Hi, a supplier to machine builders wants a servo motor from us for the small feed axes it sells, 5,000 a year. It should be a three-phase permanent-magnet motor for their 400 V amplifiers: 2.6 N m at standstill, 2.3 N m at 3,000 rpm (about 720 W) and 10.4 N m for short peaks, in halls of up to 40 °C. No holding brake. Some axes creep, so it has to turn smoothly at low speed. Pinions and pulleys put up to 580 N across the middle of the shaft end and 115 N along it. The bearings should last 15,000 hours at full speed under that.

The interfaces are fixed. It hangs by an IEC 60072 FF115 flange: 95 mm j6 spigot, four M8 bolts on a 115 mm circle. The shaft end is 19 mm k6 by 40 mm, with a 6 mm key, an M6 centre thread and its shoulder level with the mounting face. Hubs up to 70 mm across are drawn up to that shoulder and must run clear. Their cables end in two M23 plugs, one for power, one for a two-pole resolver and a thermal contact. The space is 115 mm wide, reaches 100 mm above the shaft axis with the cables plugged in, and goes 190 mm back from the mounting face without the plugs. Keep it under 5 kg, as one fitter holds it while bolting. There's dust and splashing, so IP64. The shaft must arrive clean and unmarked.

I'd like to build it for about 220 euros. We're motor builders with a small winding and assembly crew, and any casting or moulding tool we buy has to open straight, without side slides. A resolver or a connector must be replaceable without cutting a wire.

---

**What the loads come to**

Rated power is 2.3 N m × 314 rad/s = 722 W. The side load acts 20 mm in front of the mounting face. With bearing centres 19.5 and 101.5 mm behind that face, the front bearing carries 580 × 121.5 / 82 = 860 N and the rear one 280 N. A 6204 is rated at about 12.8 kN, so it lasts (12,800 / 860)³ million turns, or about 18,000 hours at 3,000 rpm. Axial load and preload, 175 N together, are only a fifth of the front bearing's 860 N and don't shorten that. At the rear a 6202, rated at about 7.8 kN, lasts over 100,000 hours.

The shaft is C45. Its weakest section is the 19.4 mm grinding relief under the front bearing's rear edge: 21.5 N m / 717 mm³ = 30 MPa, or 33 MPa with the peak torque. Tripled for the notch, that is 100 MPa, against about 250 MPa that C45 endures.

**Fitting the torque into 190 mm**

The stator is 92 mm outside, 51 mm in the bore and 40 mm long. At standstill torque the shear in the air gap is 2.6 / (π × 0.051² × 0.04 / 2) = 16 kPa, a normal level for a motor without a fan. A fan would add length and draw in dust. A slimmer stator with a 40 mm bore would need 65 mm of stack at the same shear. That makes the motor 25 mm longer, 196 mm in all, and too long.

The bearings would cost the same length if they stood outside the winding heads, since they are 14 and 11 mm wide. So both shields carry their bearing on a hub that reaches into the heads. The motor then ends at 171 mm, at the tips of the connectors.

A round FF115 flange is 140 mm across, and only 115 mm is free. A 103 mm square flange holds the four bolts in its corners. The housing is fluted behind them to 16.4 mm, which clears an M8 washer and leaves 3.3 mm of wall to the stator seat.

**Magnets, slots and smooth creeping**

Ferrite magnets have about a third of the flux of neodymium, so they would need roughly three times the stack. Twelve neodymium arcs sit on a 43 mm steel core, 3.2 mm thick in the middle and 1 mm at the edges, for a nearly sinusoidal field. A 0.3 mm glass bandage brings the rotor to 50 mm and leaves 0.5 mm of air.

With 18 slots and six poles, cogging repeats every 20 degrees. The two magnet rows are therefore offset by 10 degrees, so that their main cogging pulls cancel.

Full-pitch coils use all of each magnet row's fundamental flux. Coils round single teeth, at nine slots, would use 87% of it. Their heads are shorter, but the bearings would claim much of that room.

Each slot holds 122 wires of 0.6 mm, or 34.5 mm² of copper in 66 mm². I estimate 1.36 N m/A, which gives 1.9 A at standstill. It also means 1.36 / √3 × 314 = 247 V between phases at full speed. The inductive drop has still to be worked out, to show what torque a 400 V supply allows there. At peak the iron saturates, and I allow 8.6 A instead of the 7.6 A that simple proportion gives.

**Insulating three phases**

The phases are inserted one after another, and their heads form three rings. Polyester liners and wedges insulate the slots, and notched rings of the same film separate the heads. The heads are laced and impregnated. A thermal switch on the rear head opens at 145 °C, below the 155 °C of the class F wire. Plain polyester film, as drawn below, is only good for 130 °C (class B), so I won't release the motor for building until all the film parts are of a class F laminate of aramid and polyester. It costs more, and its fit in the slots has to be tried.

**Holding the stator when it is hot**

The stack is 0.10 to 0.135 mm larger than its seat, and the housing goes on at 180 °C. In service aluminium grows more than steel. With the housing at 110 °C and the stack at 120 °C, 0.083 mm of the grip is lost. The remaining 0.017 mm still holds about 45 N m (13 MPa of hoop stress in the 3.3 mm wall, friction 0.12), against a peak of 10.4 N m. Another 8 °C in the housing would end that grip. Retaining compound in two 4 mm grooves then carries the peak at 0.1 MPa, far below its strength.

The housing also grows about 0.07 mm more than the shaft between the bearings. So the front bearing is held both ways, and the rear one slides against a 60 N wave washer.

**The hub's shoulder and the shaft seal**

A lip seal needs a hard, ground track. Hardening the shaft would add a step, so I press on a bought bearing-steel ring, 20 × 25 × 12.5 mm. Its front face is level with the mounting face and serves as the hub's shoulder. The shield's face is recessed to 80 mm diameter, 1.5 mm behind that shoulder, and the seal lies 1.8 mm behind it.

**Connectors, resolver and wiring**

Upright receptacles would put plugs and cable bends on top, where only 48.5 mm is free. Receptacles on the rear cover would tie the leads to the piece that is opened for service. Angled ones on a box behind the rear shield point rearward and reach 88.5 mm above the axis.

One casting could serve as rear shield and box, but the resolver's seat would then have to be machined 36 mm down inside it. A separate box is wired and tested on the bench. Three keyed plugs join it to the winding, the resolver and the thermal switch, and the earth lead ends in a screwed terminal. The hollow-shaft resolver sits behind the rear bearing. A nut holds its rotor, and three clamps hold its stator, which is turned to set the electrical zero.

**How the pieces are made**

Milled from solid, the rear shield alone would start as a 1 kg block (103 × 103 × 36 mm). At 5,000 a year and 220 euros, dies for both shields and the box make sense. All three are A380. Their pockets are drafted along the axis, so the dies open straight, and cross holes are drilled. Only seats, registers, faces and holes are machined.

The housing has one section all along, so it is a sawn 6063 extrusion, bored in one chucking. Laminations, cover and balance discs are stamped. Film parts and gasket are cut on steel-rule dies, which are cheap. Shaft and rotor core are turned from C45, and the shaft's seats are ground. Magnets, bearings, seal, resolver and connectors are bought.

**Order of assembly and service**

The wound and impregnated stator drops into the hot housing, guided by a pin. The rotor is pressed into the front shield's bearing, and the seal's track follows. This unit goes into the stator between centres, because the magnets pull sideways. Next come the rear shield, the wired box and four long screws in an uneven pattern that fits one way only. The resolver is fitted from the rear, the plugs are joined and the cover is closed. Shaft seal, key and transport cap come last.

**Check against the brief**

- Standstill and rated torque in 40 °C halls: to be tested for temperature rise. Peak torque: to be tested.
- Smooth creeping: to be tested.
- Bearing life: met for fatigue by calculation, about 18,000 hours against 15,000. How long the grease lasts in a hot motor is to be tested, and a high-temperature grease has to be specified.
- Flange, shaft end and M23 connectors: met, with 95 mm j6, 9 mm holes on 115 mm, 19 mm k6 × 40 mm, 6 mm key and M6. A 70 mm hub has 1.5 mm behind it and 5 mm round it.
- Space: met, at 103 of 115 mm wide, 88.5 of 100 mm above the axis and 171 of 190 mm back. A 28 mm plug, centred at 74 mm, reaches 88 mm.
- Mass: met, 4.48 kg against 5 kg.
- IP64: to be tested. Every joint between housing, shields, box and cover has an O-ring, sealant or a gasket. The nitrile O-rings, gasket and bonded seals must change to FKM to last at 110 °C.
- Clean, unmarked shaft: to be tested in transit. A plastic cap covers shaft and key up to 0.5 mm from the shoulder.
- Tools without slides: met, as castings and cap are drafted along the pull.
- Resolver and connectors replaceable without cutting a wire: met, though a connector's contacts must first be unlatched from their socket, as the power and resolver sockets are too wide for the sleeved lead hole.
- 220 euros: not costed. Parts, tools and labour have to be priced before release. Die casting, the extruded housing and the bought seal track serve it.

Some weak spots remain. The gasket is squeezed 20% at the cover's screws but perhaps only 10% between them. This stays open until the cover's stiffness is worked out. To change the front bearing, the seal's track and the rotor must come out first. The mounting bolts have to be entered from the side, in the 80 mm between flange and rear shield.

design.py (build123d, millimetres) builds the pieces and their assembly, and ends with product, the parts list, where each made piece names the folder of its shop programs. Its other words: bodies: what moves as one, the first standing still; joins: how the copies of a body hold; joints: a tree, each at 0 in the pose drawn; loose: taken away before the rest moves; flexible: thin and springy; cables: drawn only; order: each copy with the way it comes from, and how far; show: about six seconds of the product at work; stands: false if it is held, hung or bolted down; mounted: what a wall, door or bench holds; in_place: wound, tied or threaded where it sits; yearly: how many are made in a year; spec: the ratings, loads, sizes and flows of such a product; turn: leaves its place by turning; drives: what moves each axis; tools: tool points with their payload; tolerances: datums, sizes and fits that matter, by piece. Part 1 of 3:

FILE: design.py
"""Brushless AC servo motor: 400 V, 2.6 N m, 3000 rpm, six poles, resolver, keyed shaft, flange FF115.

The motor's pieces are drawn along Z, which runs from the shaft end to the rear; Y is up.
A station is a distance behind the mounting face.
"""
import functools
import math

from build123d import *


# Flange
FLANGE, FLANGE_CORNER, FLANGE_T = 103, 7.5, 8
SPIGOT_D, SPIGOT_H = 95, 3  # IEC 60072 spigot, j6
RECESS_D, RECESS_CHAMFER, RECESS_AT = 80, 1, 1.5  # its floor lies behind the shaft's shoulder, so that a hub runs clear
BOLT_PCD, BOLT_HOLE = 115, 9  # IEC 60072 FF115, for M8 bolts
FRONT_SCREWS, COUNTERBORE_D, COUNTERBORE_H = (58, 88), 7.5, 4.4
HALF = FLANGE / 2  # the axis lies this high above the underside

# Body
HOUSING_L, SHIELD_L, BOX_L = 80, 27, 37
HOUSING_CORNER, HOUSING_ROUND, BODY_CORNER, EDGE_ROUND = 21.5, 8, 12, 1.5
FLUTE_D = 16.4  # room for the mounting bolts' washers, ISO 7089 M8
COVER_T, GASKET_T, GASKET_SQUEEZE, GASKET_W, GASKET_EYE = 3, 2, 0.4, 3.5, 6  # squeezed 20% at the screws and 10% or more between them
POST_D, POST_PLAY, POST_SUNK = 5.6, 0.4, 0.8  # four posts on the box locate gasket and cover, and the cover is screwed down onto them
REAR_SCREW, COVER_SCREWS = (43, 28.5), (85, 85)
REAR_SCREWS = [(side * x, y) for x, y in (REAR_SCREW, (REAR_SCREW[1], -REAR_SCREW[0])) for side in (1, -1)]  # uneven, so that shield and box fit one way only
HOUSING_AT = FLANGE_T
SHIELD_AT = HOUSING_AT + HOUSING_L
BOX_AT = SHIELD_AT + SHIELD_L
GASKET_AT = BOX_AT + BOX_L
COVER_AT = GASKET_AT + GASKET_T - GASKET_SQUEEZE
POST_END = COVER_AT + POST_SUNK - BOX_AT

# Castings, holes and registers
STOCK, DRAFT_OUT, DRAFT_IN, DRAFT_LOW, CAST_ROUND, STOCK_ROUND = 0.7, 1, 2, 3, 1, 0.6  # machining stock, drafts and root radius
LEAD_IN = 0.5  # chamfer on bores and spigots
PITCH = {3: 0.5, 4: 0.7, 6: 1}  # ISO 261 coarse
CLEARANCE = {3: 3.4, 4: 4.5}  # ISO 273 medium
HOUSING_TAP, COVER_TAP, PAD_TAP, TIE_TAP = 13, 9, 6, 7.5  # thread depths
FRONT_REGISTER, REAR_REGISTER, REGISTER_L, REGISTER_PLAY = 90, 94, 4.5, 0.03  # H7 bores, the play comes off the spigots
REGISTER_WALL, REGISTER_DEPTH, EXTRUDED_BORE = 3, 5, 88.5
CORD, CORD_GROOVE_W, CORD_GROOVE_H, CORD_AT = 1.5, 2, 1.15, 2.25  # O-ring cord, its groove, and its middle from the shoulder
DEVIATIONS = {"6 P9": (-42, -12), "15 m5": (7, 15), "19 k6": (2, 15), "20 m5": (8, 17), "22 r5": (28, 37),
              "35 G6": (9, 25), "47 M7": (-25, 0), "92 M7": (-35, 0), "95 j6": (-9, 13)}  # ISO 286, in microns

# Bearings and seal
SEAL_D, SEAL_OD, SEAL_W, SEAL_DEPTH = 25, 35, 7, 7.3  # DIN 3760 A 25 x 35 x 7 and its seat
TRACK_L, TRACK_LEAD = 12.5, (0.4, 1)  # a hardened ring is the seal's track and the hub's shoulder, and backs the front bearing
FRONT_BEARING, FRONT_BEARING_AT = (20, 47, 14), TRACK_L  # 6204, located
REAR_BEARING, REAR_BEARING_AT = (15, 35, 11), 96  # 6202, sliding
SEAT_TIGHT, BORE_TIGHT, SLIDE_PLAY = 0.01, 0.015, 0.02  # m5 on the shaft, M7 in the front bore, G6 in the sliding bore
BORE_CLIP_T, BORE_CLIP_GROOVE, BORE_CLIP_SLOT = 1.75, 49.5, 1.85  # DIN 472 47 x 1.75
WAVE_ID, WAVE_T, WAVE_H, WAVE_GAP = 29, 0.4, 1.7, 10  # 3.8 high when free, it pushes with 60 N; it is split, and clings to its bore
SHIM_OD, SHIM_T = 34, 0.5
SEAL_END = RECESS_AT + SEAL_DEPTH
FRONT_BEARING_END = FRONT_BEARING_AT + FRONT_BEARING[2]
WAVE_AT = REAR_BEARING_AT + REAR_BEARING[2]
SHIM_AT = WAVE_AT + WAVE_H

# Front shield, inside
FRONT_FLOOR, FRONT_HUB_D, FRONT_HUB_END = RECESS_AT + 3, 53, 31.5
WEB_BORE, RING_RELIEF_D, RING_RELIEF_H = 31, 41, 1.8  # behind the seal, and clear of the inner ring
RIBS, RIB_T, RIB_END = 6, 2.5, 11
HUB_POCKET_R, HUB_POCKET_ARC, HUB_POCKET_AT = (19.5, 21.7), 42, 5.5  # the hub's heavy root is cored between the ribs
FLANGE_STOCK = 0.5  # on both faces of the flange

# Rear shield, from its front face
REAR_HUB_D, REAR_HUB_AT, REAR_WEB_AT, REAR_WEB_T = 42, 7, 21.5, 3
SEAT_RING_D, SEAT_RING_END, SEAT_SHOULDER_D, SEAT_RELIEF = 58, 28, 44, 1  # the resolver's seat
PAD_W, PAD_END_R, CLAMP_R, EARTH_R = 8, 40, 31, 36
CLAMP_ANGLES, EARTH_ANGLE, LUG_ANGLE = (30, 150, 270), 330, 75
WINDOW_R, WINDOW_ARC, WINDOW_ANGLES, WINDOW_ROUND = (30, 42), 45, (64, 116), 2.5  # ways for the leads
CORNER_FLOOR, CORNER_WALL, CORNER_R, CORNER_TIP = 4, 3, 48.6, 1.5  # cored corners

# Connector box, from its front face
BOX_WALL, BOX_FLOOR, BOX_OPENING, BOX_BOSS_D, BOX_TOP_STOCK = 3, 6.5, 82, 10, 1.2
BOSS_CORES, BOSS_CORE_D, BOSS_CORE_L = (83, 83), 6, 22  # the bosses are cored from the front
SPOT_FACE_D, SPOT_FACE_AT = 7.3, 5.8  # seats that centre the bonded seals
TIE_PAD_X, TIE_PAD_W, TIE_PAD_H, TIE_SCREW = 40.5, 7, 18, (44, 15)  # a pad on each side wall, to which the plugs are tied
BOX_RIB_W, BOX_RIB_H, LEAD_HOLE = 5, 8, 13  # ribs for the connectors' blind threads
GUARD_D, GUARD_WALL, GUARD_L = 12.9, 0.5, 12  # sleeves that keep the leads off the holes' edges

# Stator
STATOR_D, STATOR_BORE, STATOR_AT = 92, 51, 40
SHRINK = 0.1  # at the least, in an M7 seat: 0.02 to 0.05 is left with the housing at 110 C and the stack at 120 C
BOND_W, BOND_H, BOND_AT = 4, 0.15, (10, 26)  # grooves in the seat for the retaining compound, which holds to 180 C
SHEETS, SHEET_T, SLOTS, FIRST_SLOT = 80, 0.5, 18, 15
TOOTH_W, SLOT_MOUTH, SLOT_TOP, SLOT_FLOOR, SLOT_ROUND = 4.4, 2.2, 26.6, 38, 1.5
NOTCH_W, NOTCH_H, NOTCH_ROUND = 3.1, 3, 0.5  # clocks the sheets in the stack and slides over the pin
STATOR_PIN, STATOR_PIN_L, STATOR_PIN_TIGHT, UNDERSIDE = 3, 8, 0.02, 270  # ISO 2338, flush with the underside; it guides the stack from the seat's mouth on
FILM_T, OVERHANG = 0.25, 3  # polyester insulation; liners and wedges stand out of the stack
WEDGE_T, WEDGE_LAP = 0.35, 3.4  # a U whose legs lie inside the liner
TURNS, WIRE = 61, 0.6  # a coil, six to a phase and two sides to a slot; 1.36 N m/A when warm, 9.5 ohms between phases
COIL_SPAN, PHASES = 3, "WVU"  # slots that a coil spans; the phases from the inner layer out
# Winding heads: heights count from the stack's face. They keep the slot's 52% of copper, in 66 mm2 for a leg and 35 mm2 for a head.
HEAD_R, LAYER_T = 28.5, {"W": 4.75, "V": 4.75, "U": 3.5}
HEAD_SPANS = {"W": (17.5, 25), "V": (17.5, 25), "U": (OVERHANG, 13)}
STEM_SWELL, CUFF_H, ELBOW_H, ELBOW_ROUND = 0.2, 4.5, 10.5, 6  # a leg as it leaves its liner; those of U bend straight out
FAN_SPAN, FANS = (10, 15), {"W": (-9.4, 4.6), "V": (-5.2, 9)}  # the legs of V and W spread sideways as they flatten into their layers
HEAD_ROUND, BUNDLE_ROUND, COIL_GAP = 5, 1, 1
PROUD, SEPARATOR_FOOT, NOTCH_PLAY, HEAD_SLEEVE_H = 2.5, 1, 0.2, 20  # the separators stand proud of the heads and reach down between the liners
LACE_T, LACE_ARC, LACE_KNEE = 0.3, 2.5, 19.5  # flat cord, one stitch at each tooth
SWITCH_SIZE, SWITCH_ANGLE, SPLICE_D, SPLICE_L, SPLICE_ANGLE = (13.5, 5.4, 2.5), 80, 3, 8, 277
SWITCH_CAP_T, SWITCH_CAP_LAP = 0.5, 6  # reinforced insulation between the 24 V switch and the winding
STACK = SHEETS * SHEET_T
SLOT_PITCH = 360 / SLOTS
NOTCH_ANGLE = (UNDERSIDE - FIRST_SLOT) % SLOT_PITCH
STACK_END = STATOR_AT + STACK
HEAD_H = HEAD_SPANS["W"][1]

# Rotor
SHAFT_D, SHAFT_L, SHAFT_TAP = 19, 40, 16  # DIN 748 shaft end, k6, with DIN 332 centre thread M6
KEY_W, KEY_L, KEYWAY_H, KEY_ANGLE = 6, 32, 3.5, -10  # DIN 6885 A 6 x 6 x 32
KEYWAY_W = KEY_W - 0.03  # P9
COLLAR_D, CORE_BORE, CORE_TIGHT, CORE_SEAT_END, NECK_D = 26, 22, 0.03, 84, 20  # H6/r5: the core slides on at 250 C, up to the collar
STUB_D, STUB_PLAY, NUT_THREAD, NUT_PITCH, SHAFT_END = 12, 0.02, 10, 1, 152
RELIEF_W, RELIEF_H, THREAD_RELIEF_D = 2, 0.3, 8.4  # run-outs for wheel and thread tool
CORE_D, POLES, MAGNET_T, MAGNET_EDGE, MAGNET_ARC, ROW_OFFSET = 43, 6, 3.2, 1, 57, 10
BANDAGE_T = 0.3  # leaves 0.5 of air
DISC_D, DISC_T, DISC_PLAY, DISC_HOLES, DISC_HOLE, DISC_PCD = 48, 2, 0.2, 12, 5, 37  # putty in the holes of a disc makes up for 5.6 g mm
CORE_HUB_D, CORE_HUB_L = COLLAR_D, 2.5  # at both ends of the core, a little longer than the disc that it centres is thick

# Resolver
RESOLVER_D, RESOLVER_L, RESOLVER_AT, RESOLVER_BORE, RESOLVER_GAP = 52, 25, 113, 31, 0.4  # size 21
RESOLVER_RIM, RESOLVER_GROOVE_W, RESOLVER_GROOVE_D, SEAT_PLAY = 7, 3, 46, 0.03
OUTLET, OUTLET_AT, OUTLET_ANGLE = (5, 6, 6), 20, 245  # where its leads leave
CLAMP_T, CLAMP_W, CLAMP_RELIEF, CLAMP_ROUND = 2.5, 8, 1, 0.4
CLAMP_TOE, CLAMP_CHEEK, CLAMP_HEEL = 7, 4.5, (3, 5)  # from the screw
WASHER_T, BONDED_T, LUG_T = 2, 1, 0.8
TOOTHED = {3: (3.2, 6, 0.4), 4: (4.3, 8, 0.5)}  # DIN 6798 A: bore, outside, thickness
PAD_AT = SHIELD_AT + SEAT_RING_END
CLAMP_AT = RESOLVER_AT + RESOLVER_RIM
RESOLVER_END = RESOLVER_AT + RESOLVER_L

# M23 angled receptacles: Z is up from the foot, Y points to the rear
CONNECTOR_X, CONNECTOR_AT = 16.5, 133
FOOT, FOOT_T, FOOT_HOLES, FOOT_ROUND = 26, 3, 19.8, 3  # the flange pattern of M23 receptacles
ELBOW_D, NOSE_H, BARREL_H, SEAM = 25, 20, 22.5, 0.25
CREST_W, CREST_H, RIM_D, RIM_AT, RIM_L = 10, 13, 29, 23, 3
M23_D, M23_L = 23, 12  # M23 x 1 coupling thread, drawn plain
SOCKET_D, SOCKET_AT, PASSAGE_D, FOOT_SEAL_D = 18, 4, 14, 16  # where the elbow sits in the foot
INSERT_D, INSERT_AT, INSERT_L, INSERT_KEY = 19, 9, 17, 2
SHROUD_T, SHROUD_L, EARTH_LEAF = 0.8, 10, (2, 0.3, 6)  # the power insert lines the shell round its pins, and a leaf joins the earth pin to the shell
PIN_AT, PIN_L, POWER_PIN, SIGNAL_PIN, PIN_R, INNER_PIN_R = 14, 21, 2, 1, 6, 2.3  # the crimps lie 5 deep in the insert
PIN_COLLAR, PIN_COLLAR_AT, PIN_COLLAR_L = 0.25, 7, 2  # by which a pin latches in its insert

# Plugs inside the box, each of another size: Y is the way they part, Z points to the rear
PLUGS = {"Power": (1, 3, 4.2), "Resolver": (2, 3, 3), "Switch": (2, 1, 3)}  # poles along X and Z, and their pitch
PLUG_WALL, SOCKET_L, PLUG_L, PLUG_NOSE, PLUG_PLAY, CRIMP_DEPTH = 0.5, 17, 8, 7, 0.05, 4
LATCH_W, LATCH_T, LATCH_L, BARB = 2.5, 0.8, 5, 0.6
TIE_W, TIE_T, TIE_EYE_D, TIE_EYE_T, TIE_HEAD = 3.6, 1, 6.4, 1.5, (4, 5, 3)

# Transport cap
CAP_BRIM_D, CAP_WALL, CAP_ROUND, CAP_AT, CAP_DIMPLE = 30, 0.7, 2, -0.5, 3
CAP_RIBS, CAP_RIB_W, CAP_RIB_H, CAP_GATE = 90, (0.9, 0.65), 0.2, 1.2  # the ribs narrow toward the end
CAP_DRAFT, CAP_PLAY, CAP_KEY_PLAY = 0.6, 0.1, 0.2
CAP_GRIP, CAP_BEAD_R, CAP_BEADS = 0.4, 0.7, (30, 150, 270)  # three beads inside are tight by the grip at the closed end, and the wall gives


def slope(degrees):
    return math.tan(math.radians(degrees))


def polar(radius, degrees):
    return radius * math.cos(math.radians(degrees)), radius * math.sin(math.radians(degrees))


def turned(x, y, degrees):
    c, s = polar(1, degrees)
    return x * c - y * s, x * s + y * c


def four(spacing):
    """The corners of a hole pattern."""
    return [(sx * spacing[0] / 2, sy * spacing[1] / 2) for sx, sy in ((1, 1), (-1, 1), (-1, -1), (1, -1))]


def flipped(side):
    """The other half of an outline that is even about its first axis."""
    return [(u, -v, *r) for u, v, *r in reversed(side)]


def rounded(corners, plane=Plane.XY):
    """A sketch through corners (x, y) or (x, y, radius)."""
    with BuildSketch(plane) as sketch:
        with BuildLine():
            Polyline(*[c[:2] for c in corners], close=True)
        make_face()
        for radius in sorted({c[2] for c in corners if len(c) > 2}):
            spots = [Vector(c[0], c[1]) for c in corners if radius in c[2:]]
            fillet([v for v in sketch.vertices() if any((Vector(v) - s).length < 1e-6 for s in spots)], radius)
    return sketch.sketch


def section(corners):
    """Half a section through the axis, from corners (r, z) or (r, z, radius)."""
    return rounded(corners, Plane.XZ)


def inside(contour):
    """All that lies between a bored contour and the axis."""
    return section([(0, contour[0][1]), *contour, (0, contour[-1][1])])


def outside(contour):
    """All that lies round a turned contour."""
    return section([(FLANGE, contour[0][1]), *contour, (FLANGE, contour[-1][1])])


def octagon(corner, inset=0, radius=EDGE_ROUND, top=0):
    """The corners of the body's square outline, drawn in by inset, its top raised by top."""
    a = HALF - inset
    b = HALF - corner - inset * slope(22.5)
    return [(x, y, radius) for x, y in ((a, b), (b - top, a + top), (top - b, a + top), (-a, b), (-a, -b), (-b, -a), (b, -a), (a, -b))]


def sector(inner, outer, arc, z=0):
    """A piece of a ring, even about X."""
    with BuildSketch(Plane.XY.offset(z)) as sketch:
        with BuildLine():
            CenterArc((0, 0), inner, -arc / 2, arc)
            CenterArc((0, 0), outer, -arc / 2, arc)
            for side in (-1, 1):
                Line(polar(inner, side * arc / 2), polar(outer, side * arc / 2))
        make_face()
    return sketch.sketch


def drill_depth(size, thread):
    return thread + 3 * PITCH[size] - 0.5


def tapped_hole(size, thread):
    """A blind thread that goes down from the origin, with its countersink and the drill's point."""
    core, depth = (size - PITCH[size]) / 2, drill_depth(size, thread)
    with BuildPart() as hole:
        revolve(inside([(size / 2 + 0.2, 0), (size / 2, -0.2), (size / 2, -thread), (core, -thread), (core, -depth)]), Axis.Z)
        revolve(section([(0, -depth), (core, -depth), (0, -depth - core * slope(20))]), Axis.Z)
    return hole.part


def register_contour(diameter, shoulder, way):
    """A spigot with its O-ring groove, from the shoulder to the end; it points along way."""
    r = (diameter - REGISTER_PLAY) / 2
    near, far = CORD_AT - CORD_GROOVE_W / 2, CORD_AT + CORD_GROOVE_W / 2
    steps = [(r, 0), (r, near), (r - CORD_GROOVE_H, near), (r - CORD_GROOVE_H, far), (r, far), (r, REGISTER_L - LEAD_IN), (r - LEAD_IN, REGISTER_L)]
    return [(x, shoulder + way * z) for x, z in steps]


# ---------------------------------------------------------------- shields, housing and covers

BOLTS = [polar(BOLT_PCD / 2, 45 + 90 * k) for k in range(4)]
FRONT_REGISTER_END = FLANGE_T + REGISTER_L
SPIGOT_CONTOUR = [(SPIGOT_D / 2 - LEAD_IN, -SPIGOT_H), (SPIGOT_D / 2, LEAD_IN - SPIGOT_H), (SPIGOT_D / 2, 0)]
SEAL_CONTOUR = [(RECESS_D / 2 + RECESS_CHAMFER, -SPIGOT_H), (RECESS_D / 2, RECESS_CHAMFER - SPIGOT_H), (RECESS_D / 2, RECESS_AT),
                (SEAL_OD / 2 + 0.3, RECESS_AT), (SEAL_OD / 2, RECESS_AT + 1), (SEAL_OD / 2, SEAL_END), (WEB_BORE / 2, SEAL_END)]
HUB_CHAMFER = [(FRONT_HUB_D / 2 - LEAD_IN, FRONT_HUB_END), (FRONT_HUB_D / 2 + LEAD_IN, FRONT_HUB_END - 2 * LEAD_IN)]
FRONT_SEAT_R = (FRONT_BEARING[1] - BORE_TIGHT) / 2
BEARING_CONTOUR = [(FRONT_SEAT_R + LEAD_IN, FRONT_HUB_END), (FRONT_SEAT_R, FRONT_HUB_END - LEAD_IN), (FRONT_SEAT_R, FRONT_BEARING_AT),
                   (RING_RELIEF_D / 2, FRONT_BEARING_AT), (RING_RELIEF_D / 2, FRONT_BEARING_AT - RING_RELIEF_H),
                   (WEB_BORE / 2, FRONT_BEARING_AT - RING_RELIEF_H), (WEB_BORE / 2, SEAL_END)]


def front_rib(inner, outer):
    foot = RIB_T / 2 + 2 * CAST_ROUND
    side = [(foot, FRONT_FLOOR - 1), (foot, FRONT_FLOOR), (RIB_T / 2 + (RIB_END - FRONT_FLOOR) * slope(DRAFT_LOW), FRONT_FLOOR, CAST_ROUND), (RIB_T / 2, RIB_END, CAST_ROUND)]
    with BuildPart() as rib:
        extrude(rounded(side + [(-y, *rest) for y, *rest in reversed(side)], Plane.YZ.offset(inner)), outer - inner, dir=(1, 0, 0))
    return rib.part


def hub_pocket(z):
    lean = (z - HUB_POCKET_AT) * slope(DRAFT_LOW)
    with BuildSketch(Plane.XY.offset(z)) as pocket:
        add(sector(HUB_POCKET_R[0] - lean, HUB_POCKET_R[1] + lean, HUB_POCKET_ARC + 6 * lean))
        fillet(pocket.vertices(), CAST_ROUND)
    return pocket.sketch


@functools.cache
def front_shield_casting():
    """Parted at the back of the flange."""
    face, back, rim, hub = -FLANGE_STOCK, FLANGE_T + FLANGE_STOCK, FRONT_REGISTER_END + STOCK, FRONT_HUB_END + STOCK
    register, seat, step = FRONT_REGISTER / 2, FRONT_BEARING[1] / 2 - LEAD_IN, FRONT_BEARING_AT + STOCK
    with BuildPart() as core:
        loft([hub_pocket(HUB_POCKET_AT), hub_pocket(step + 1)])
        fillet(core.faces().sort_by(Axis.Z)[0].edges(), STOCK_ROUND)
    with BuildPart() as casting:
        extrude(rounded(octagon(FLANGE_CORNER, radius=CAST_ROUND), Plane.XY.offset(back)), face - back, taper=DRAFT_IN)
        # spigot, and register
        spigot, recess = SPIGOT_D / 2 + STOCK, RECESS_D / 2 - STOCK
        revolve(inside([(spigot, -SPIGOT_H - STOCK), (spigot + 0.2, face, STOCK_ROUND), (spigot + 2, face), (spigot + 2, 0)]), Axis.Z)
        revolve(inside([(register + 3, FLANGE_T), (register + 3, back), (register + STOCK + 0.2, back, STOCK_ROUND), (register + STOCK, rim)]), Axis.Z)
        # the ring pocket round the bearing hub, and its ribs
        wall = register - REGISTER_WALL
        root = FRONT_HUB_D / 2 + (hub - FRONT_FLOOR) * slope(DRAFT_OUT)
        revolve(inside([(root + 1, FRONT_FLOOR), (root + 1, hub)]), Axis.Z)
        revolve(section([(wall, rim), (wall - (rim - FRONT_FLOOR) * slope(DRAFT_IN), FRONT_FLOOR, CAST_ROUND), (root, FRONT_FLOOR, CAST_ROUND),
                         (FRONT_HUB_D / 2, hub), (wall, hub)]), Axis.Z, mode=Mode.SUBTRACT)
        with PolarLocations(0, RIBS):
            add(front_rib(FRONT_HUB_D / 2, wall))
        # the recess and the cored bore
        floor, relief = RECESS_AT - FLANGE_STOCK, FRONT_BEARING_AT - RING_RELIEF_H - 0.3
        revolve(inside([(recess, -SPIGOT_H - STOCK), (recess - 0.3, floor, STOCK_ROUND), (SEAL_OD / 2 - LEAD_IN, floor), (SEAL_OD / 2 - 1, SEAL_END - STOCK, STOCK_ROUND),
                        (WEB_BORE / 2 - STOCK, SEAL_END - STOCK), (WEB_BORE / 2 - LEAD_IN, relief),
                        (RING_RELIEF_D / 2 - 0.4, relief, STOCK_ROUND), (RING_RELIEF_D / 2 - 0.3, step),
                        (seat - (hub - step) * slope(DRAFT_IN), step, STOCK_ROUND), (seat, hub)]), Axis.Z, mode=Mode.SUBTRACT)
        with PolarLocations(0, RIBS, 180 / RIBS):
            add(core.part, mode=Mode.SUBTRACT)
    return casting.part


def make_front_shield():
    with BuildPart() as shield:
        add(front_shield_casting())
        # from the rear: hub, bearing seat, circlip groove, register
        revolve(inside([(FLANGE, FRONT_HUB_END), (FLANGE, FRONT_HUB_END + 1)]), Axis.Z, mode=Mode.SUBTRACT)
        revolve(outside(HUB_CHAMFER), Axis.Z, mode=Mode.SUBTRACT)
        revolve(inside(BEARING_CONTOUR), Axis.Z, mode=Mode.SUBTRACT)
        revolve(inside([(BORE_CLIP_GROOVE / 2, FRONT_BEARING_END), (BORE_CLIP_GROOVE / 2, FRONT_BEARING_END + BORE_CLIP_SLOT)]), Axis.Z, mode=Mode.SUBTRACT)
        past = FRONT_REGISTER / 2 - REGISTER_WALL - 1
        revolve(outside([*register_contour(FRONT_REGISTER, FLANGE_T, 1), (past, FRONT_REGISTER_END), (past, FRONT_HUB_END)]), Axis.Z, mode=Mode.SUBTRACT)
        # from the front: mounting face, spigot, recess, seal seat
        revolve(inside([(FLANGE, -SPIGOT_H - 1), (FLANGE, -SPIGOT_H)]), Axis.Z, mode=Mode.SUBTRACT)
        revolve(outside(SPIGOT_CONTOUR), Axis.Z, mode=Mode.SUBTRACT)
        revolve(inside(SEAL_CONTOUR[:-1]), Axis.Z, mode=Mode.SUBTRACT)
        with Locations(*BOLTS):
            Hole(BOLT_HOLE / 2)
        with Locations(*four(FRONT_SCREWS)):
            with Locations(Rot(X=180)):
                CounterBoreHole(CLEARANCE[4] / 2, COUNTERBORE_D / 2, COUNTERBORE_H)
    return shield.part


def housing_outline():
    """Each corner is cut away, and fluted round the flange's bolt hole."""
    with BuildSketch() as outline:
        add(rounded(octagon(HOUSING_CORNER, radius=HOUSING_ROUND)))
        with Locations(*BOLTS):
            Circle(FLUTE_D / 2, mode=Mode.SUBTRACT)
        fillet([v for v in outline.vertices() if min(math.dist((v.X, v.Y), bolt) for bolt in BOLTS) < FLUTE_D / 2 + 0.01], EDGE_ROUND)
    return outline.sketch


STATOR_SHOULDER = STATOR_AT - HOUSING_AT
SEAT_MOUTH = STATOR_SHOULDER + STACK + 1
HOUSING_CONTOUR = [(REAR_REGISTER / 2 + LEAD_IN, HOUSING_L), (REAR_REGISTER / 2, HOUSING_L - 1), (REAR_REGISTER / 2, SEAT_MOUTH),
                   (STATOR_D / 2 + LEAD_IN, SEAT_MOUTH), (STATOR_D / 2, SEAT_MOUTH - 1), (STATOR_D / 2, STATOR_SHOULDER),
                   (FRONT_REGISTER / 2, STATOR_SHOULDER), (FRONT_REGISTER / 2, 0)]
HOUSING_MOUTH = [(FRONT_REGISTER / 2 + LEAD_IN, 0), (FRONT_REGISTER / 2, 1)]
# grooves in the seat, by depth, start and width: a relief for the stack's sharp edge, and those for the compound
SEAT_GROOVES = [(RELIEF_H, STATOR_SHOULDER, RELIEF_W), *[(BOND_H, STATOR_SHOULDER + start, BOND_W) for start in BOND_AT]]
STATOR_PIN_SPOT = (0, -HALF, STATOR_SHOULDER + STACK - STATOR_PIN)


def make_housing():
    with BuildPart() as housing:
        extrude(housing_outline(), HOUSING_L)
        revolve(inside(HOUSING_CONTOUR), Axis.Z, mode=Mode.SUBTRACT)
        revolve(inside(HOUSING_MOUTH), Axis.Z, mode=Mode.SUBTRACT)
        for depth, start, width in SEAT_GROOVES:
            revolve(inside([(STATOR_D / 2 + depth, start), (STATOR_D / 2 + depth, start + width)]), Axis.Z, mode=Mode.SUBTRACT)
        with Locations(*[Location(p, (180, 0, 0)) for p in four(FRONT_SCREWS)], *[(*p, HOUSING_L) for p in REAR_SCREWS]):
            add(tapped_hole(4, HOUSING_TAP), mode=Mode.SUBTRACT)
        with Locations(Location(STATOR_PIN_SPOT, (90, 0, 0))):
            CounterSinkHole((STATOR_PIN - STATOR_PIN_TIGHT) / 2, STATOR_PIN / 2 + 0.3, STATOR_PIN_L, 90)
    return housing.part


SHIM_SHOULDER = SHIM_AT + SHIM_T - SHIELD_AT
SEAT_SHOULDER = RESOLVER_AT - SHIELD_AT
SLIDE_R = (REAR_BEARING[1] + SLIDE_PLAY) / 2
SLIDE_CONTOUR = [(SLIDE_R + LEAD_IN, REAR_HUB_AT), (SLIDE_R, REAR_HUB_AT + LEAD_IN), (SLIDE_R, SHIM_SHOULDER), (WAVE_ID / 2, SHIM_SHOULDER), (WAVE_ID / 2, SEAT_SHOULDER)]
SEAT_CONTOUR = [(RESOLVER_D / 2 + LEAD_IN, SEAT_RING_END), (RESOLVER_D / 2, SEAT_RING_END - LEAD_IN), (RESOLVER_D / 2, SEAT_SHOULDER),
                (SEAT_SHOULDER_D / 2, SEAT_SHOULDER), (SEAT_SHOULDER_D / 2, SEAT_SHOULDER - SEAT_RELIEF), (WAVE_ID / 2, SEAT_SHOULDER - SEAT_RELIEF)]
CLAMP_SPOTS = [polar(CLAMP_R, a) for a in CLAMP_ANGLES]
EARTH_SPOT = polar(EARTH_R, EARTH_ANGLE)


def corner_pocket(z):
    """One of the rear shield's cored corners, at that depth from its front face; a rear screw passes through it."""
    lean = (SHIELD_L + STOCK - z) * slope(DRAFT_IN)
    with BuildSketch(Plane.XY.offset(z)) as pocket:
        add(rounded([c[:2] for c in octagon(BODY_CORNER, CORNER_WALL + lean / 2)]))
        Circle(CORNER_R + lean, mode=Mode.SUBTRACT)
        Rectangle(FLANGE, FLANGE, align=Align.MIN, mode=Mode.INTERSECT)
        fillet(pocket.vertices(), CORNER_TIP - 0.75 * lean)
    return pocket.sketch


def lead_window(z):
    lean = (z - REAR_WEB_AT) * slope(DRAFT_LOW)
    with BuildSketch(Plane.XY.offset(z)) as window:
        add(sector(WINDOW_R[0] - lean, WINDOW_R[1] + lean, WINDOW_ARC + 4 * lean))
        fillet(window.vertices(), WINDOW_ROUND)
    return window.sketch


def screw_pad(foot, top):
    """It runs along X from the resolver's seat, with a radius round its foot."""
    start = RESOLVER_D / 2
    with BuildPart() as pad:
        with BuildSketch(Plane.XY.offset(top)):
            with Locations(((start + PAD_END_R) / 2, 0)):
                RectangleRounded(PAD_END_R - start, PAD_W, 2)
        extrude(amount=foot - top, taper=-DRAFT_LOW)
        with Locations(((start + PAD_END_R) / 2, 0, foot - 0.5)):
            Box(PAD_END_R - start + 3, PAD_W + 3, 1)
        fillet(pad.faces().filter_by(Axis.Z).sort_by(Axis.Z)[1].inner_wires()[0].edges(), STOCK_ROUND)
    return pad.part


@functools.cache
def rear_shield_casting():
    """Parted at its front face."""
    front, back, web = -REGISTER_L - STOCK, SHIELD_L + REGISTER_L + STOCK, REAR_WEB_AT + REAR_WEB_T
    register, wall, hub, top = REAR_REGISTER / 2 + STOCK, REAR_REGISTER / 2 - REGISTER_WALL, REAR_HUB_AT - STOCK, SEAT_RING_END + STOCK
    with BuildPart() as core:
        loft([corner_pocket(CORNER_FLOOR), corner_pocket(SHIELD_L + STOCK)])
        fillet(core.faces().sort_by(Axis.Z)[0].edges(), STOCK_ROUND)
    with BuildPart() as casting:
        extrude(rounded(octagon(BODY_CORNER), Plane.XY.offset(-STOCK)), SHIELD_L + 2 * STOCK, taper=DRAFT_OUT)
        revolve(inside([(register, front), (register + 0.1, -STOCK, STOCK_ROUND), (register + 2, -STOCK), (register + 2, SHIELD_L + STOCK),
                        (register + 0.1, SHIELD_L + STOCK, STOCK_ROUND), (register, back)]), Axis.Z)
        # room for the winding head round the bearing hub, and the tray round the resolver's seat
        revolve(section([(0, front), (wall, front), (wall - (REAR_WEB_AT - front) * slope(DRAFT_IN), REAR_WEB_AT, CAST_ROUND),
                         (REAR_HUB_D / 2 + (REAR_WEB_AT - hub) * slope(DRAFT_LOW), REAR_WEB_AT, CAST_ROUND), (REAR_HUB_D / 2, hub), (0, hub)]), Axis.Z, mode=Mode.SUBTRACT)
        revolve(section([(0, back), (wall, back), (wall - (back - web) * slope(DRAFT_LOW), web, CAST_ROUND),
                         (SEAT_RING_D / 2 - 0.2, web, CAST_ROUND), (SEAT_RING_D / 2 - LEAD_IN, top), (0, top)]), Axis.Z, mode=Mode.SUBTRACT)
        # pads for the clamps and the earth screw
        with Locations(*[Rot(Z=a) for a in (*CLAMP_ANGLES, EARTH_ANGLE)]):
            add(screw_pad(web, top))
        # the cored bore
        revolve(inside([(SLIDE_R - LEAD_IN, hub), (SLIDE_R - 1.2, SHIM_SHOULDER - STOCK, STOCK_ROUND), (WAVE_ID / 2 - STOCK, SHIM_SHOULDER - STOCK),
                        (WAVE_ID / 2 - LEAD_IN, SEAT_SHOULDER - LEAD_IN), (SEAT_SHOULDER_D / 2 - 2, SEAT_SHOULDER - LEAD_IN, STOCK_ROUND),
                        (SEAT_SHOULDER_D / 2 - 1, SEAT_SHOULDER + LEAD_IN), (RESOLVER_D / 2 - STOCK - 0.2, SEAT_SHOULDER + LEAD_IN, STOCK_ROUND),
                        (RESOLVER_D / 2 - STOCK, top)]), Axis.Z, mode=Mode.SUBTRACT)
        for angle in WINDOW_ANGLES:
            loft([Rot(Z=angle) * lead_window(z) for z in (REAR_WEB_AT - 2, web + 2)], mode=Mode.SUBTRACT)
        add(core.part, mode=Mode.SUBTRACT)
        twin = mirror(core.part, Plane.YZ, mode=Mode.SUBTRACT)
        mirror([core.part, twin], Plane.XZ, mode=Mode.SUBTRACT)
    return casting.part


def make_rear_shield():
    with BuildPart() as shield:
        add(rear_shield_casting())
        # from the front: register, hub, sliding bearing seat
        revolve(outside([*register_contour(REAR_REGISTER, 0, -1), (0, -REGISTER_L), (0, -REGISTER_L - 1)]), Axis.Z, mode=Mode.SUBTRACT)
        revolve(inside([(REAR_HUB_D / 2 + 1, 0), (REAR_HUB_D / 2 + 1, REAR_HUB_AT), *SLIDE_CONTOUR]), Axis.Z, mode=Mode.SUBTRACT)
        # from the rear: register, pads, resolver seat
        end = SHIELD_L + REGISTER_L
        revolve(outside([*register_contour(REAR_REGISTER, SHIELD_L, 1), (0, end), (0, end + 1)]), Axis.Z, mode=Mode.SUBTRACT)
        revolve(inside([(PAD_END_R + 2, end), (PAD_END_R + 2, SEAT_RING_END), *SEAT_CONTOUR[:-1]]), Axis.Z, mode=Mode.SUBTRACT)
        with Locations(*REAR_SCREWS):
            Hole(CLEARANCE[4] / 2)
        with Locations(*CLAMP_SPOTS):
            Hole(3 / 2)  # M3, through
        with Locations(EARTH_SPOT):
            Hole(4 / 2)  # M4, through
    return shield.part


BOX_CONTOUR = [(REAR_REGISTER / 2 + LEAD_IN, 0), (REAR_REGISTER / 2, 1), (REAR_REGISTER / 2, REGISTER_DEPTH), (BOX_OPENING / 2, REGISTER_DEPTH)]
LEAD_HOLES = [(side * CONNECTOR_X, CONNECTOR_AT - BOX_AT) for side in (1, -1)]
TIE_SCREWS = [(side * TIE_SCREW[0], TIE_SCREW[1]) for side in (1, -1)]
FOOT_SCREWS = [(x + u, z + v) for x, z in LEAD_HOLES for u, v in four((FOOT_HOLES, FOOT_HOLES))]


def box_room(z):
    """The room in the connector box at that depth from its front face: between the cover's four bosses, and under the ribs for the connectors' screws."""
    lean = (BOX_L + STOCK - z) * slope(DRAFT_IN)
    wall, boss, rib, half, root = HALF - BOX_WALL - lean, (COVER_SCREWS[0] - BOX_BOSS_D) / 2 - lean, HALF - BOX_RIB_H - lean, BOX_RIB_W / 2 + lean, 2.5 - lean
    bosses = [(*turned(x, y, 90 * k), r) for k in range(4) for x, y, r in ((wall, boss, root), (boss, boss, BOX_BOSS_D / 2 + lean), (boss, wall, root))]
    ribs = [(x + u, y, r) for x in sorted({x for x, _ in FOOT_SCREWS}, reverse=True)
            for u, y, r in ((half, wall, root), (half, rib, 1.5 + lean), (-half, rib, 1.5 + lean), (-half, wall, root))]
    return rounded(bosses[:3] + ribs + bosses[3:], Plane.XY.offset(z))


def tie_pad():
    """It stands on the box's floor, against the wall at +X."""
    with BuildPart() as pad:
        with BuildSketch(Plane.XY.offset(TIE_PAD_H)):
            with Locations((TIE_PAD_X, TIE_SCREW[1])):
                RectangleRounded(HALF - TIE_PAD_X + TIE_PAD_W, TIE_PAD_W, 2.5, align=(Align.MIN, Align.CENTER))
        extrude(amount=BOX_FLOOR - 1 - TIE_PAD_H, taper=-DRAFT_LOW)
    return pad.part


@functools.cache
def connector_box_casting():
    """Parted at its rear face."""
    back, post = BOX_L + STOCK, POST_D / 2 + LEAD_IN
    with BuildPart() as room:
        loft([box_room(BOX_FLOOR), box_room(back)])
        pad = add(tie_pad(), mode=Mode.SUBTRACT)
        mirror(pad, Plane.YZ, mode=Mode.SUBTRACT)
        roots = room.edges().filter_by(lambda e: e.center().Z < TIE_PAD_H + 1 and abs(e.center().X) > TIE_SCREW[0] + 3 and abs(e.center().Y - TIE_SCREW[1]) < TIE_PAD_W)
        fillet(room.faces().sort_by(Axis.Z)[0].edges() + roots, STOCK_ROUND)
    with BuildPart() as core:
        revolve(inside([(BOSS_CORE_D / 2, -STOCK), (BOSS_CORE_D / 2 - BOSS_CORE_L * slope(DRAFT_IN), BOSS_CORE_L, 2 * CAST_ROUND)]), Axis.Z)
    with BuildPart() as stud:
        revolve(inside([(post + 1, BOX_L), (post + 1, back), (post + 0.2, back, STOCK_ROUND), (post, POST_END + LEAD_IN)]), Axis.Z)
    with BuildPart() as casting:
        extrude(rounded(octagon(BODY_CORNER, top=BOX_TOP_STOCK), Plane.XY.offset(back)), -back - STOCK, taper=DRAFT_OUT)
        add(room.part, mode=Mode.SUBTRACT)
        with Locations(*four(COVER_SCREWS)):
            add(stud.part)
        with Locations(*four(BOSS_CORES)):
            add(core.part, mode=Mode.SUBTRACT)
        revolve(inside([(REAR_REGISTER / 2 - LEAD_IN, -STOCK), (REAR_REGISTER / 2 - 1, REGISTER_DEPTH - STOCK, STOCK_ROUND),
                        (BOX_OPENING / 2 + 0.2, REGISTER_DEPTH - STOCK), (BOX_OPENING / 2, BOX_FLOOR)]), Axis.Z, mode=Mode.SUBTRACT)
    return casting.part


def make_connector_box():
    with BuildPart() as box:
        add(connector_box_casting())
        split(bisect_by=Plane.XY, keep=Keep.TOP)
        split(bisect_by=Plane.XY.offset(POST_END), keep=Keep.BOTTOM)
        with BuildSketch(Plane.XY.offset(BOX_L)):  # the gasket's seat, round the posts
            Circle(FLANGE)
            with Locations(*four(COVER_SCREWS)):
                Circle(POST_D / 2, mode=Mode.SUBTRACT)
        extrude(amount=POST_END - BOX_L, mode=Mode.SUBTRACT)
        split(bisect_by=Plane.ZX.offset(HALF), keep=Keep.BOTTOM)
        revolve(inside(BOX_CONTOUR[:-1]), Axis.Z, mode=Mode.SUBTRACT)
        with Locations(*[(*p, BOX_FLOOR) for p in REAR_SCREWS]):
            CounterBoreHole(CLEARANCE[4] / 2, SPOT_FACE_D / 2, BOX_FLOOR - SPOT_FACE_AT)
        with Locations(*[(*p, POST_END) for p in four(COVER_SCREWS)]):
            add(tapped_hole(3, COVER_TAP), mode=Mode.SUBTRACT)
        with Locations(*[(*p, TIE_PAD_H) for p in TIE_SCREWS]):
            add(tapped_hole(3, TIE_TAP), mode=Mode.SUBTRACT)
        with Locations(*[Location((x, HALF, z), (-90, 0, 0)) for x, z in LEAD_HOLES]):
            Hole(LEAD_HOLE / 2, BOX_RIB_H + 2)
        with Locations(*[Location((x, HALF, z), (-90, 0, 0)) for x, z in FOOT_SCREWS]):
            add(tapped_hole(3, PAD_TAP), mode=Mode.SUBTRACT)
    return box.part


def make_rear_cover():
    with BuildPart() as cover:
        extrude(rounded(octagon(BODY_CORNER)), COVER_T)
        with Locations(*[Location(p, (180, 0, 0)) for p in four(COVER_SCREWS)]):
            CounterBoreHole(CLEARANCE[3] / 2, (POST_D + POST_PLAY) / 2, POST_SUNK)
    return cover.part


def gasket_outline():
    """Each corner is notched round its post, so that the screws lie outside the seal."""
    edge, post, half = (FLANGE - BODY_CORNER) / math.sqrt(2), COVER_SCREWS[0] / math.sqrt(2), (POST_D + POST_PLAY / 2) / 2
    corner = [(edge, -BODY_CORNER / math.sqrt(2), EDGE_ROUND), (edge, -half, 1), (post - half, -half, POST_D / 2)]
    return [(*turned(u, v, 45 + 90 * k), r) for k in range(4) for u, v, r in corner + flipped(corner)]


def gasket_window():
    edge, eye = HALF - GASKET_W, COVER_SCREWS[0] / 2 - GASKET_EYE
    return [(*turned(x, y, 90 * k), r) for k in range(4) for x, y, r in ((edge, eye, 2), (eye, eye, GASKET_EYE), (eye, edge, 2))]


def make_cover_gasket():
    with BuildPart() as gasket:
        extrude(rounded(gasket_outline()), GASKET_T)
        extrude(rounded(gasket_window()), GASKET_T, mode=Mode.SUBTRACT)
    return gasket.part


# ---------------------------------------------------------------- stator

def slot_half(u, inset=0):
    """Half the slot's width at u from the axis: the teeth have parallel sides."""
    return u * slope(SLOT_PITCH / 2) - (TOOTH_W / 2 + inset) / math.cos(math.radians(SLOT_PITCH / 2))


def slot_outline():
    side = [(STATOR_BORE / 2 - 1, -SLOT_MOUTH / 2), (SLOT_TOP, -SLOT_MOUTH / 2), (SLOT_TOP, -slot_half(SLOT_TOP)), (SLOT_FLOOR, -slot_half(SLOT_FLOOR), SLOT_ROUND)]
    return side + flipped(side)


def make_stator_lamination():
    with BuildPart() as lamination:
        with BuildSketch():
            Circle((STATOR_D + SHRINK) / 2)
            Circle(STATOR_BORE / 2, mode=Mode.SUBTRACT)
            with PolarLocations(0, SLOTS):
                add(rounded(slot_outline()), mode=Mode.SUBTRACT)
            with Locations(Rot(Z=NOTCH_ANGLE) * Pos(STATOR_D / 2, 0)):
                RectangleRounded(2 * NOTCH_H, NOTCH_W, NOTCH_ROUND, mode=Mode.SUBTRACT)
        extrude(amount=SHEET_T)
    return lamination.part


LINER_TOP, WEDGE_END, COIL_TOP, COIL_FLOOR = SLOT_TOP + 0.05, SLOT_TOP + WEDGE_LAP, SLOT_TOP + WEDGE_T, SLOT_FLOOR - FILM_T
WEDGE_TIP = [(WEDGE_END, -slot_half(WEDGE_END, FILM_T)), (WEDGE_END + polar(WEDGE_T, 90 - SLOT_PITCH / 2)[0], polar(WEDGE_T, 90 - SLOT_PITCH / 2)[1] - slot_half(WEDGE_END, FILM_T))]
WEDGE_BEND = (COIL_TOP, -slot_half(COIL_TOP, FILM_T + WEDGE_T), WEDGE_T)
LINER_BEND = (COIL_FLOOR, -slot_half(COIL_FLOOR, FILM_T), SLOT_ROUND - FILM_T)


def make_slot_liner():
    lip = polar(FILM_T, 90 + SLOT_PITCH / 2)
    side = [LINER_BEND, (LINER_TOP - lip[0], lip[1] - slot_half(LINER_TOP)), (LINER_TOP, -slot_half(LINER_TOP)), (SLOT_FLOOR, -slot_half(SLOT_FLOOR), SLOT_ROUND)]
    with BuildPart() as liner:
        extrude(rounded(side + flipped(side)), STACK + 2 * OVERHANG, dir=(0, 0, 1))
    return liner.part


def make_slot_wedge():
    side = [(SLOT_TOP, -slot_half(SLOT_TOP, FILM_T), 2 * WEDGE_T), *WEDGE_TIP, WEDGE_BEND]
    with BuildPart() as wedge:
        extrude(rounded(side + flipped(side)), STACK + 2 * OVERHANG, dir=(0, 0, 1))
    return wedge.part


def layer(phase):
    """The inner and outer radius of that phase's winding heads."""
    inner = HEAD_R + sum(LAYER_T[p] + FILM_T for p in PHASES[:PHASES.index(phase)])
    return inner, inner + LAYER_T[phase]


def phase_angle(phase):
    """Of that phase's first slot."""
    return FIRST_SLOT + SLOT_PITCH * PHASES.index(phase)


def coil_leg(phase):
    """All that lies in one slot, from the stack's middle up to the heads."""
    (inner, outer), (low, high), front = layer(phase), FAN_SPAN, HEAD_R - STEM_SWELL
    middle = (inner + outer) / 2
    course = {"U": [(front, ELBOW_H, ELBOW_ROUND), (middle, ELBOW_H), (middle, OVERHANG)],
              "V": [(front, low), (inner + 0.1, high), (COIL_FLOOR, high), (COIL_FLOOR, OVERHANG)],
              "W": [(front, high), (outer - 0.4, high), (COIL_FLOOR, low), (COIL_FLOOR, OVERHANG)]}[phase]
    flank = [(u, -slot_half(u, -STEM_SWELL)) for u in (SLOT_TOP, STATOR_D / 2)]
    side = [WEDGE_BEND, *reversed(WEDGE_TIP), LINER_BEND]
    with BuildPart() as leg:
        extrude(section([(COIL_TOP, OVERHANG), (front, CUFF_H), *course]), SLOT_FLOOR, both=True)
        extrude(rounded(flank + flipped(flank)), HEAD_H, dir=(0, 0, 1), mode=Mode.INTERSECT)
        extrude(rounded(side + flipped(side), Plane.XY.offset(OVERHANG)), OVERHANG + STACK / 2, dir=(0, 0, -1))
    if phase not in FANS:
        return leg.part
    (left, right), half, top = FANS[phase], slot_half(middle, -STEM_SWELL), HEAD_SPANS[phase][0]
    with BuildPart() as fan:
        extrude(rounded([(-half, low - 1), (half, low - 1), (right, high), (right, top), (left, top), (left, high)], Plane.YZ), STATOR_D / 2, dir=(1, 0, 0))
        add(make_ring(2 * inner, 2 * outer, HEAD_H), mode=Mode.INTERSECT)
        add(leg.part)
    return fan.part


def make_coil(phase):
    """The six coils of a phase, wound from one wire and drawn as one bundle: what leaves a slot parts to left and right. Its middle lies at z = 0."""
    (inner, outer), (low, high), span = layer(phase), HEAD_SPANS[phase], COIL_SPAN * SLOT_PITCH
    shift = math.degrees(sum(FANS.get(phase, ())) / (inner + outer))
    with BuildPart() as head:
        extrude(sector(inner, outer, span - COIL_GAP, low), high - low, dir=(0, 0, 1))
        fillet(head.faces().sort_by(Axis.Z)[-1].edges().filter_by(GeomType.LINE), HEAD_ROUND)
        fillet(head.faces().sort_by(Axis.Z)[-1].edges().filter_by(GeomType.CIRCLE), BUNDLE_ROUND)
    with BuildPart() as coil:
        with Locations((0, 0, STACK / 2)):
            with PolarLocations(0, POLES):
                add(coil_leg(phase))
            with PolarLocations(0, POLES, span / 2 + shift):
                add(head.part)
        mirror(about=Plane.XY)
    return coil.part


def leg_notch(radius, phase):
    """Where a leg of that phase passes through a separator: its angle from a slot of U, half its width, and its height over the separator's edge."""
    top = ELBOW_H if phase == "U" else FAN_SPAN[1]
    return phase_angle(phase) - phase_angle("U"), slot_half(radius, -STEM_SWELL) + NOTCH_PLAY, top + NOTCH_PLAY - SEPARATOR_FOOT


# rings of film, welded shut, by radius, height, thickness and notches: between the phases, round both heads, and between the front head and the bearing hub
OUTER_SEPARATOR, INNER_SEPARATOR = ((layer(phase)[1], HEAD_H + PROUD - SEPARATOR_FOOT, FILM_T, [leg_notch(layer(phase)[1], p) for p in crossing])
                                    for phase, crossing in (("V", "U"), ("W", PHASES)))
HEAD_SLEEVE = (layer("U")[1] + LACE_T, HEAD_SLEEVE_H, WEDGE_T)
HUB_SLEEVE = (HEAD_R - LACE_T - FILM_T, HEAD_H + PROUD - CUFF_H, FILM_T)


def make_band(radius, high, thick, notches=()):
    with BuildPart() as band:
        add(make_ring(2 * radius, 2 * (radius + thick), high))
        for angle, half, top in notches:
            with BuildSketch(*[Plane.YZ.rotated((0, 0, angle + 360 / POLES * k)) for k in range(POLES)]):
                RectangleRounded(2 * half, 2 * top, NOTCH_ROUND)
            extrude(amount=radius + 1, mode=Mode.SUBTRACT)
    return band.part


def make_lacing():
    """One cord: a stitch round heads and separators at every tooth, and its run from stitch to stitch."""
    (inner, outer), (low, high), top = layer("U"), HEAD_SPANS["U"], HEAD_H + PROUD
    with BuildSketch() as loop:
        bundle = Polygon((HEAD_R, SEPARATOR_FOOT), (inner, SEPARATOR_FOOT), (outer, low), (outer, LACE_KNEE), (inner, top), (HEAD_R, top), align=None)
        offset(amount=LACE_T, kind=Kind.INTERSECTION)
        add(bundle, mode=Mode.SUBTRACT)
    with BuildPart() as stitch:
        revolve(Plane.XZ * loop.sketch, Axis.Z, LACE_ARC)
    with BuildPart() as lacing:
        with Locations((0, 0, (low + high) / 2)):
            add(make_ring(2 * outer, 2 * (outer + LACE_T), 1.5))
        with PolarLocations(0, SLOTS, (SLOT_PITCH - LACE_ARC) / 2):
            add(stitch.part)
    return lacing.part


POCKET_R, POCKET_AT = sum(layer("U")) / 2, HEAD_SPANS["U"][1]  # switch and splice lie on the rear head of U


def switch_room(wall, past=0):
    """The switch's outline, larger by wall; it runs from X toward Y, and on by past."""
    length, high, thick = SWITCH_SIZE
    with BuildPart() as room:
        with BuildSketch(Plane.XZ) as across:
            with Locations((POCKET_R, high / 2 + SWITCH_CAP_T)):
                RectangleRounded(thick + 2 * wall, high + 2 * wall, BUNDLE_ROUND + wall)
        revolve(across.sketch.rotate(Axis.Z, -math.degrees(wall / POCKET_R)), Axis.Z, math.degrees((wall + length + past) / POCKET_R))
    return room.part


def make_thermal_switch():
    with BuildPart() as switch:
        add(switch_room(0))
    return switch.part

def make_switch_cap():
    with BuildPart() as cap:
        add(switch_room(SWITCH_CAP_T, SWITCH_CAP_LAP))
        add(switch_room(0, 2 * SWITCH_CAP_LAP), mode=Mode.SUBTRACT)
    return cap.part


def make_star_splice():
    with BuildPart() as splice:
        Cylinder(SPLICE_D / 2, SPLICE_L, rotation=(90, 0, 0))
        split(bisect_by=Plane.XY.offset(-SPLICE_D / 3))  # crimped flat
    return splice.part


# ---------------------------------------------------------------- rotor

CORE_AT = STATOR_AT - CORE_HUB_L
STUB_END = RESOLVER_END - 1
# each step of the shaft: diameter, from station, to station
SHAFT_STEPS = [(SHAFT_D + SEAT_TIGHT, -SHAFT_L, 0), (FRONT_BEARING[0] + SEAT_TIGHT, 0, FRONT_BEARING_END), (COLLAR_D, FRONT_BEARING_END, CORE_AT),
               (CORE_BORE + CORE_TIGHT, CORE_AT, CORE_SEAT_END), (NECK_D, CORE_SEAT_END, REAR_BEARING_AT), (REAR_BEARING[0] + SEAT_TIGHT, REAR_BEARING_AT, RESOLVER_AT),
               (STUB_D - STUB_PLAY, RESOLVER_AT, STUB_END), (NUT_THREAD, STUB_END, SHAFT_END)]
SHAFT_CHAMFERS = [(1, 1), (0.3, 1), (0.2, 0.2), (0.3, 1), (0.2, 0.2), (0.3, 0.5), (0.3, 0.5), (0.8, 0.8)]  # radial, axial
# grooves: floor diameter, from station, width
SHAFT_GROOVES = [(SHAFT_D - 2 * RELIEF_H, -RELIEF_W, RELIEF_W),
                 (FRONT_BEARING[0] - 2 * RELIEF_H, FRONT_BEARING_END - RELIEF_W, RELIEF_W), (CORE_BORE - 2 * RELIEF_H, CORE_AT, RELIEF_W / 2),
                 (REAR_BEARING[0] - 2 * RELIEF_H, REAR_BEARING_AT, RELIEF_W), (STUB_D - 2 * RELIEF_H, RESOLVER_AT, RELIEF_W), (THREAD_RELIEF_D, STUB_END, RELIEF_W)]
CENTRE_FRONT, CENTRE_REAR = 8, 3.5  # 60 degree centres


def shaft_contour(first, last, stock=()):
    """The steps first to last, each chamfered on the side away from the collar; those in stock are left larger for grinding."""
    points = []
    for k in range(first, last + 1):
        (d, start, end), (dr, dz) = SHAFT_STEPS[k], SHAFT_CHAMFERS[k]
        r = d / 2
        extra = dict(stock).get(k, 0)
        lead = (r + extra, dz * (1 + extra / dr))
        points += [(r - dr, start), (lead[0], start + lead[1]), (lead[0], end)] if start < CORE_AT else [(lead[0], start), (lead[0], end - lead[1]), (r - dr, end)]
    return points


def make_shaft():
    with BuildPart() as shaft:
        revolve(inside(shaft_contour(0, len(SHAFT_STEPS) - 1)), Axis.Z)
        for d, start, width in SHAFT_GROOVES:
            revolve(outside([(d / 2, start), (d / 2, start + width)]), Axis.Z, mode=Mode.SUBTRACT)
        with Locations(Location((0, 0, -SHAFT_L), (180, 0, 0))):
            add(tapped_hole(6, SHAFT_TAP), mode=Mode.SUBTRACT)
        for d, end, way in ((CENTRE_FRONT, -SHAFT_L, 1), (CENTRE_REAR, SHAFT_END, -1)):
            revolve(section([(0, end), (d / 2, end), (0, end + way * d / 2 / slope(30))]), Axis.Z, mode=Mode.SUBTRACT)
        with BuildSketch(Plane.ZX.offset(SHAFT_D / 2 - KEYWAY_H)):
            with Locations((-SHAFT_L / 2, 0)):
                SlotOverall(KEY_L, KEYWAY_W)
        extrude(amount=KEY_W, mode=Mode.SUBTRACT)
    return shaft.part


# the core's front end, from the hub's face outward; the rear end is its mirror image
CORE_END = [(CORE_HUB_D / 2 - 0.3, -CORE_HUB_L), (CORE_HUB_D / 2, 0.3 - CORE_HUB_L), (CORE_HUB_D / 2, 0), (CORE_D / 2 - LEAD_IN, 0), (CORE_D / 2, LEAD_IN)]
CORE_MOUTH = [(CORE_BORE / 2 + LEAD_IN, -CORE_HUB_L), (CORE_BORE / 2, LEAD_IN - CORE_HUB_L)]


def make_rotor_core():
    front = CORE_MOUTH[::-1] + CORE_END
    with BuildPart() as core:
        revolve(section(front + [(r, STACK - z) for r, z in reversed(front)]), Axis.Z)
    return core.part


DISC_SPOTS = [polar(DISC_PCD / 2, 360 / DISC_HOLES * k) for k in range(DISC_HOLES)]


def make_balance_disc():
    with BuildPart() as disc:
        with BuildSketch():
            Circle(DISC_D / 2)
            Circle((CORE_HUB_D + DISC_PLAY) / 2, mode=Mode.SUBTRACT)
            with Locations(*DISC_SPOTS):
                Circle(DISC_HOLE / 2, mode=Mode.SUBTRACT)
        extrude(amount=DISC_T)
    return disc.part


def make_magnet():
    """Thick at the middle and thin at the edges, for a sinusoidal field."""
    r, half = CORE_D / 2, MAGNET_ARC / 2
    with BuildPart() as magnet:
        with BuildSketch():
            with BuildLine():
                CenterArc((0, 0), r, -half, MAGNET_ARC)
                ThreePointArc(polar(r + MAGNET_EDGE, -half), (r + MAGNET_T, 0), polar(r + MAGNET_EDGE, half))
                for side in (-1, 1):
                    Line(polar(r, side * half), polar(r + MAGNET_EDGE, side * half))
            make_face()
        extrude(amount=STACK / 2, dir=(0, 0, 1))
    return magnet.part


def make_ring(bore, outer, length):
    with BuildPart() as ring:
        with BuildSketch():
            Circle(outer / 2)
            if bore:
                Circle(bore / 2, mode=Mode.SUBTRACT)
        extrude(amount=length)
    return ring.part


CAP_DEPTH = SHAFT_L + CAP_AT


def cap_radius(z):
    """Inside the cap, whose mouth lies at z = 0."""
    return (SHAFT_D + CAP_PLAY) / 2 + (CAP_DEPTH + z) * slope(CAP_DRAFT)


def key_channel(wall):
    """What covers the key, so much larger than its room."""
    lean, play = slope(CAP_DRAFT), CAP_KEY_PLAY + wall
    end, half, crown = -(SHAFT_L + KEY_L) / 2 - CAP_AT - play, KEY_W / 2 + play, SHAFT_D / 2 - KEYWAY_H + KEY_W + play
    with BuildPart() as channel:
        extrude(rounded([(0, -half + end * lean), (0, half - end * lean), (end, half, half - 0.2), (end, -half, half - 0.2)], Plane.ZX), SHAFT_D, dir=(0, 1, 0))
        split(bisect_by=Plane((0, crown, end), z_dir=(0, -1, lean)))
    return channel.part


def cap_room():
    with BuildPart() as room:
        revolve(inside([(cap_radius(0), 0), (cap_radius(-CAP_DEPTH), -CAP_DEPTH, 1)]), Axis.Z)
        add(key_channel(0))
        for angle in CAP_BEADS:
            with BuildSketch(Plane.XY.offset(-CAP_DEPTH)):
                with Locations(polar((SHAFT_D - CAP_GRIP) / 2 + CAP_BEAD_R, angle)):
                    Circle(CAP_BEAD_R)
            extrude(amount=CAP_DEPTH + 1, dir=(*polar(slope(CAP_DRAFT), angle), 1), mode=Mode.SUBTRACT)
    return room.part


def make_shaft_cap():
    tip = -CAP_DEPTH - CAP_WALL
    with BuildPart() as rib:
        for z, width in zip((-CAP_WALL / 2, tip + CAP_ROUND), CAP_RIB_W):
            with BuildSketch(Plane.XY.offset(z)):
                with Locations((cap_radius(z) + CAP_WALL + (CAP_RIB_H - 0.1) / 2, 0)):
                    Trapezoid(width, CAP_RIB_H + 0.1, 45, rotation=-90)
        loft()
    with BuildPart() as cap:
        revolve(inside([(CAP_BRIM_D / 2, 0), (CAP_BRIM_D / 2, -CAP_WALL), (cap_radius(-CAP_WALL) + CAP_WALL, -CAP_WALL), (cap_radius(tip) + CAP_WALL, tip, CAP_ROUND - 0.2)]), Axis.Z)
        with Locations(*[Rot(Z=90 + a) for a in range(0, 360, 360 // CAP_RIBS) if 25 < a < 335]):
            add(rib.part)
        add(key_channel(CAP_WALL))
        add(cap_room(), mode=Mode.SUBTRACT)
        revolve(section([(CAP_DIMPLE / 2, tip), (CAP_DIMPLE / 3, tip + 0.15), (CAP_GATE / 2 + 0.1, tip + 0.15), (CAP_GATE / 2, tip)]), Axis.Z, mode=Mode.SUBTRACT)  # dimple round the gate
    return cap.part
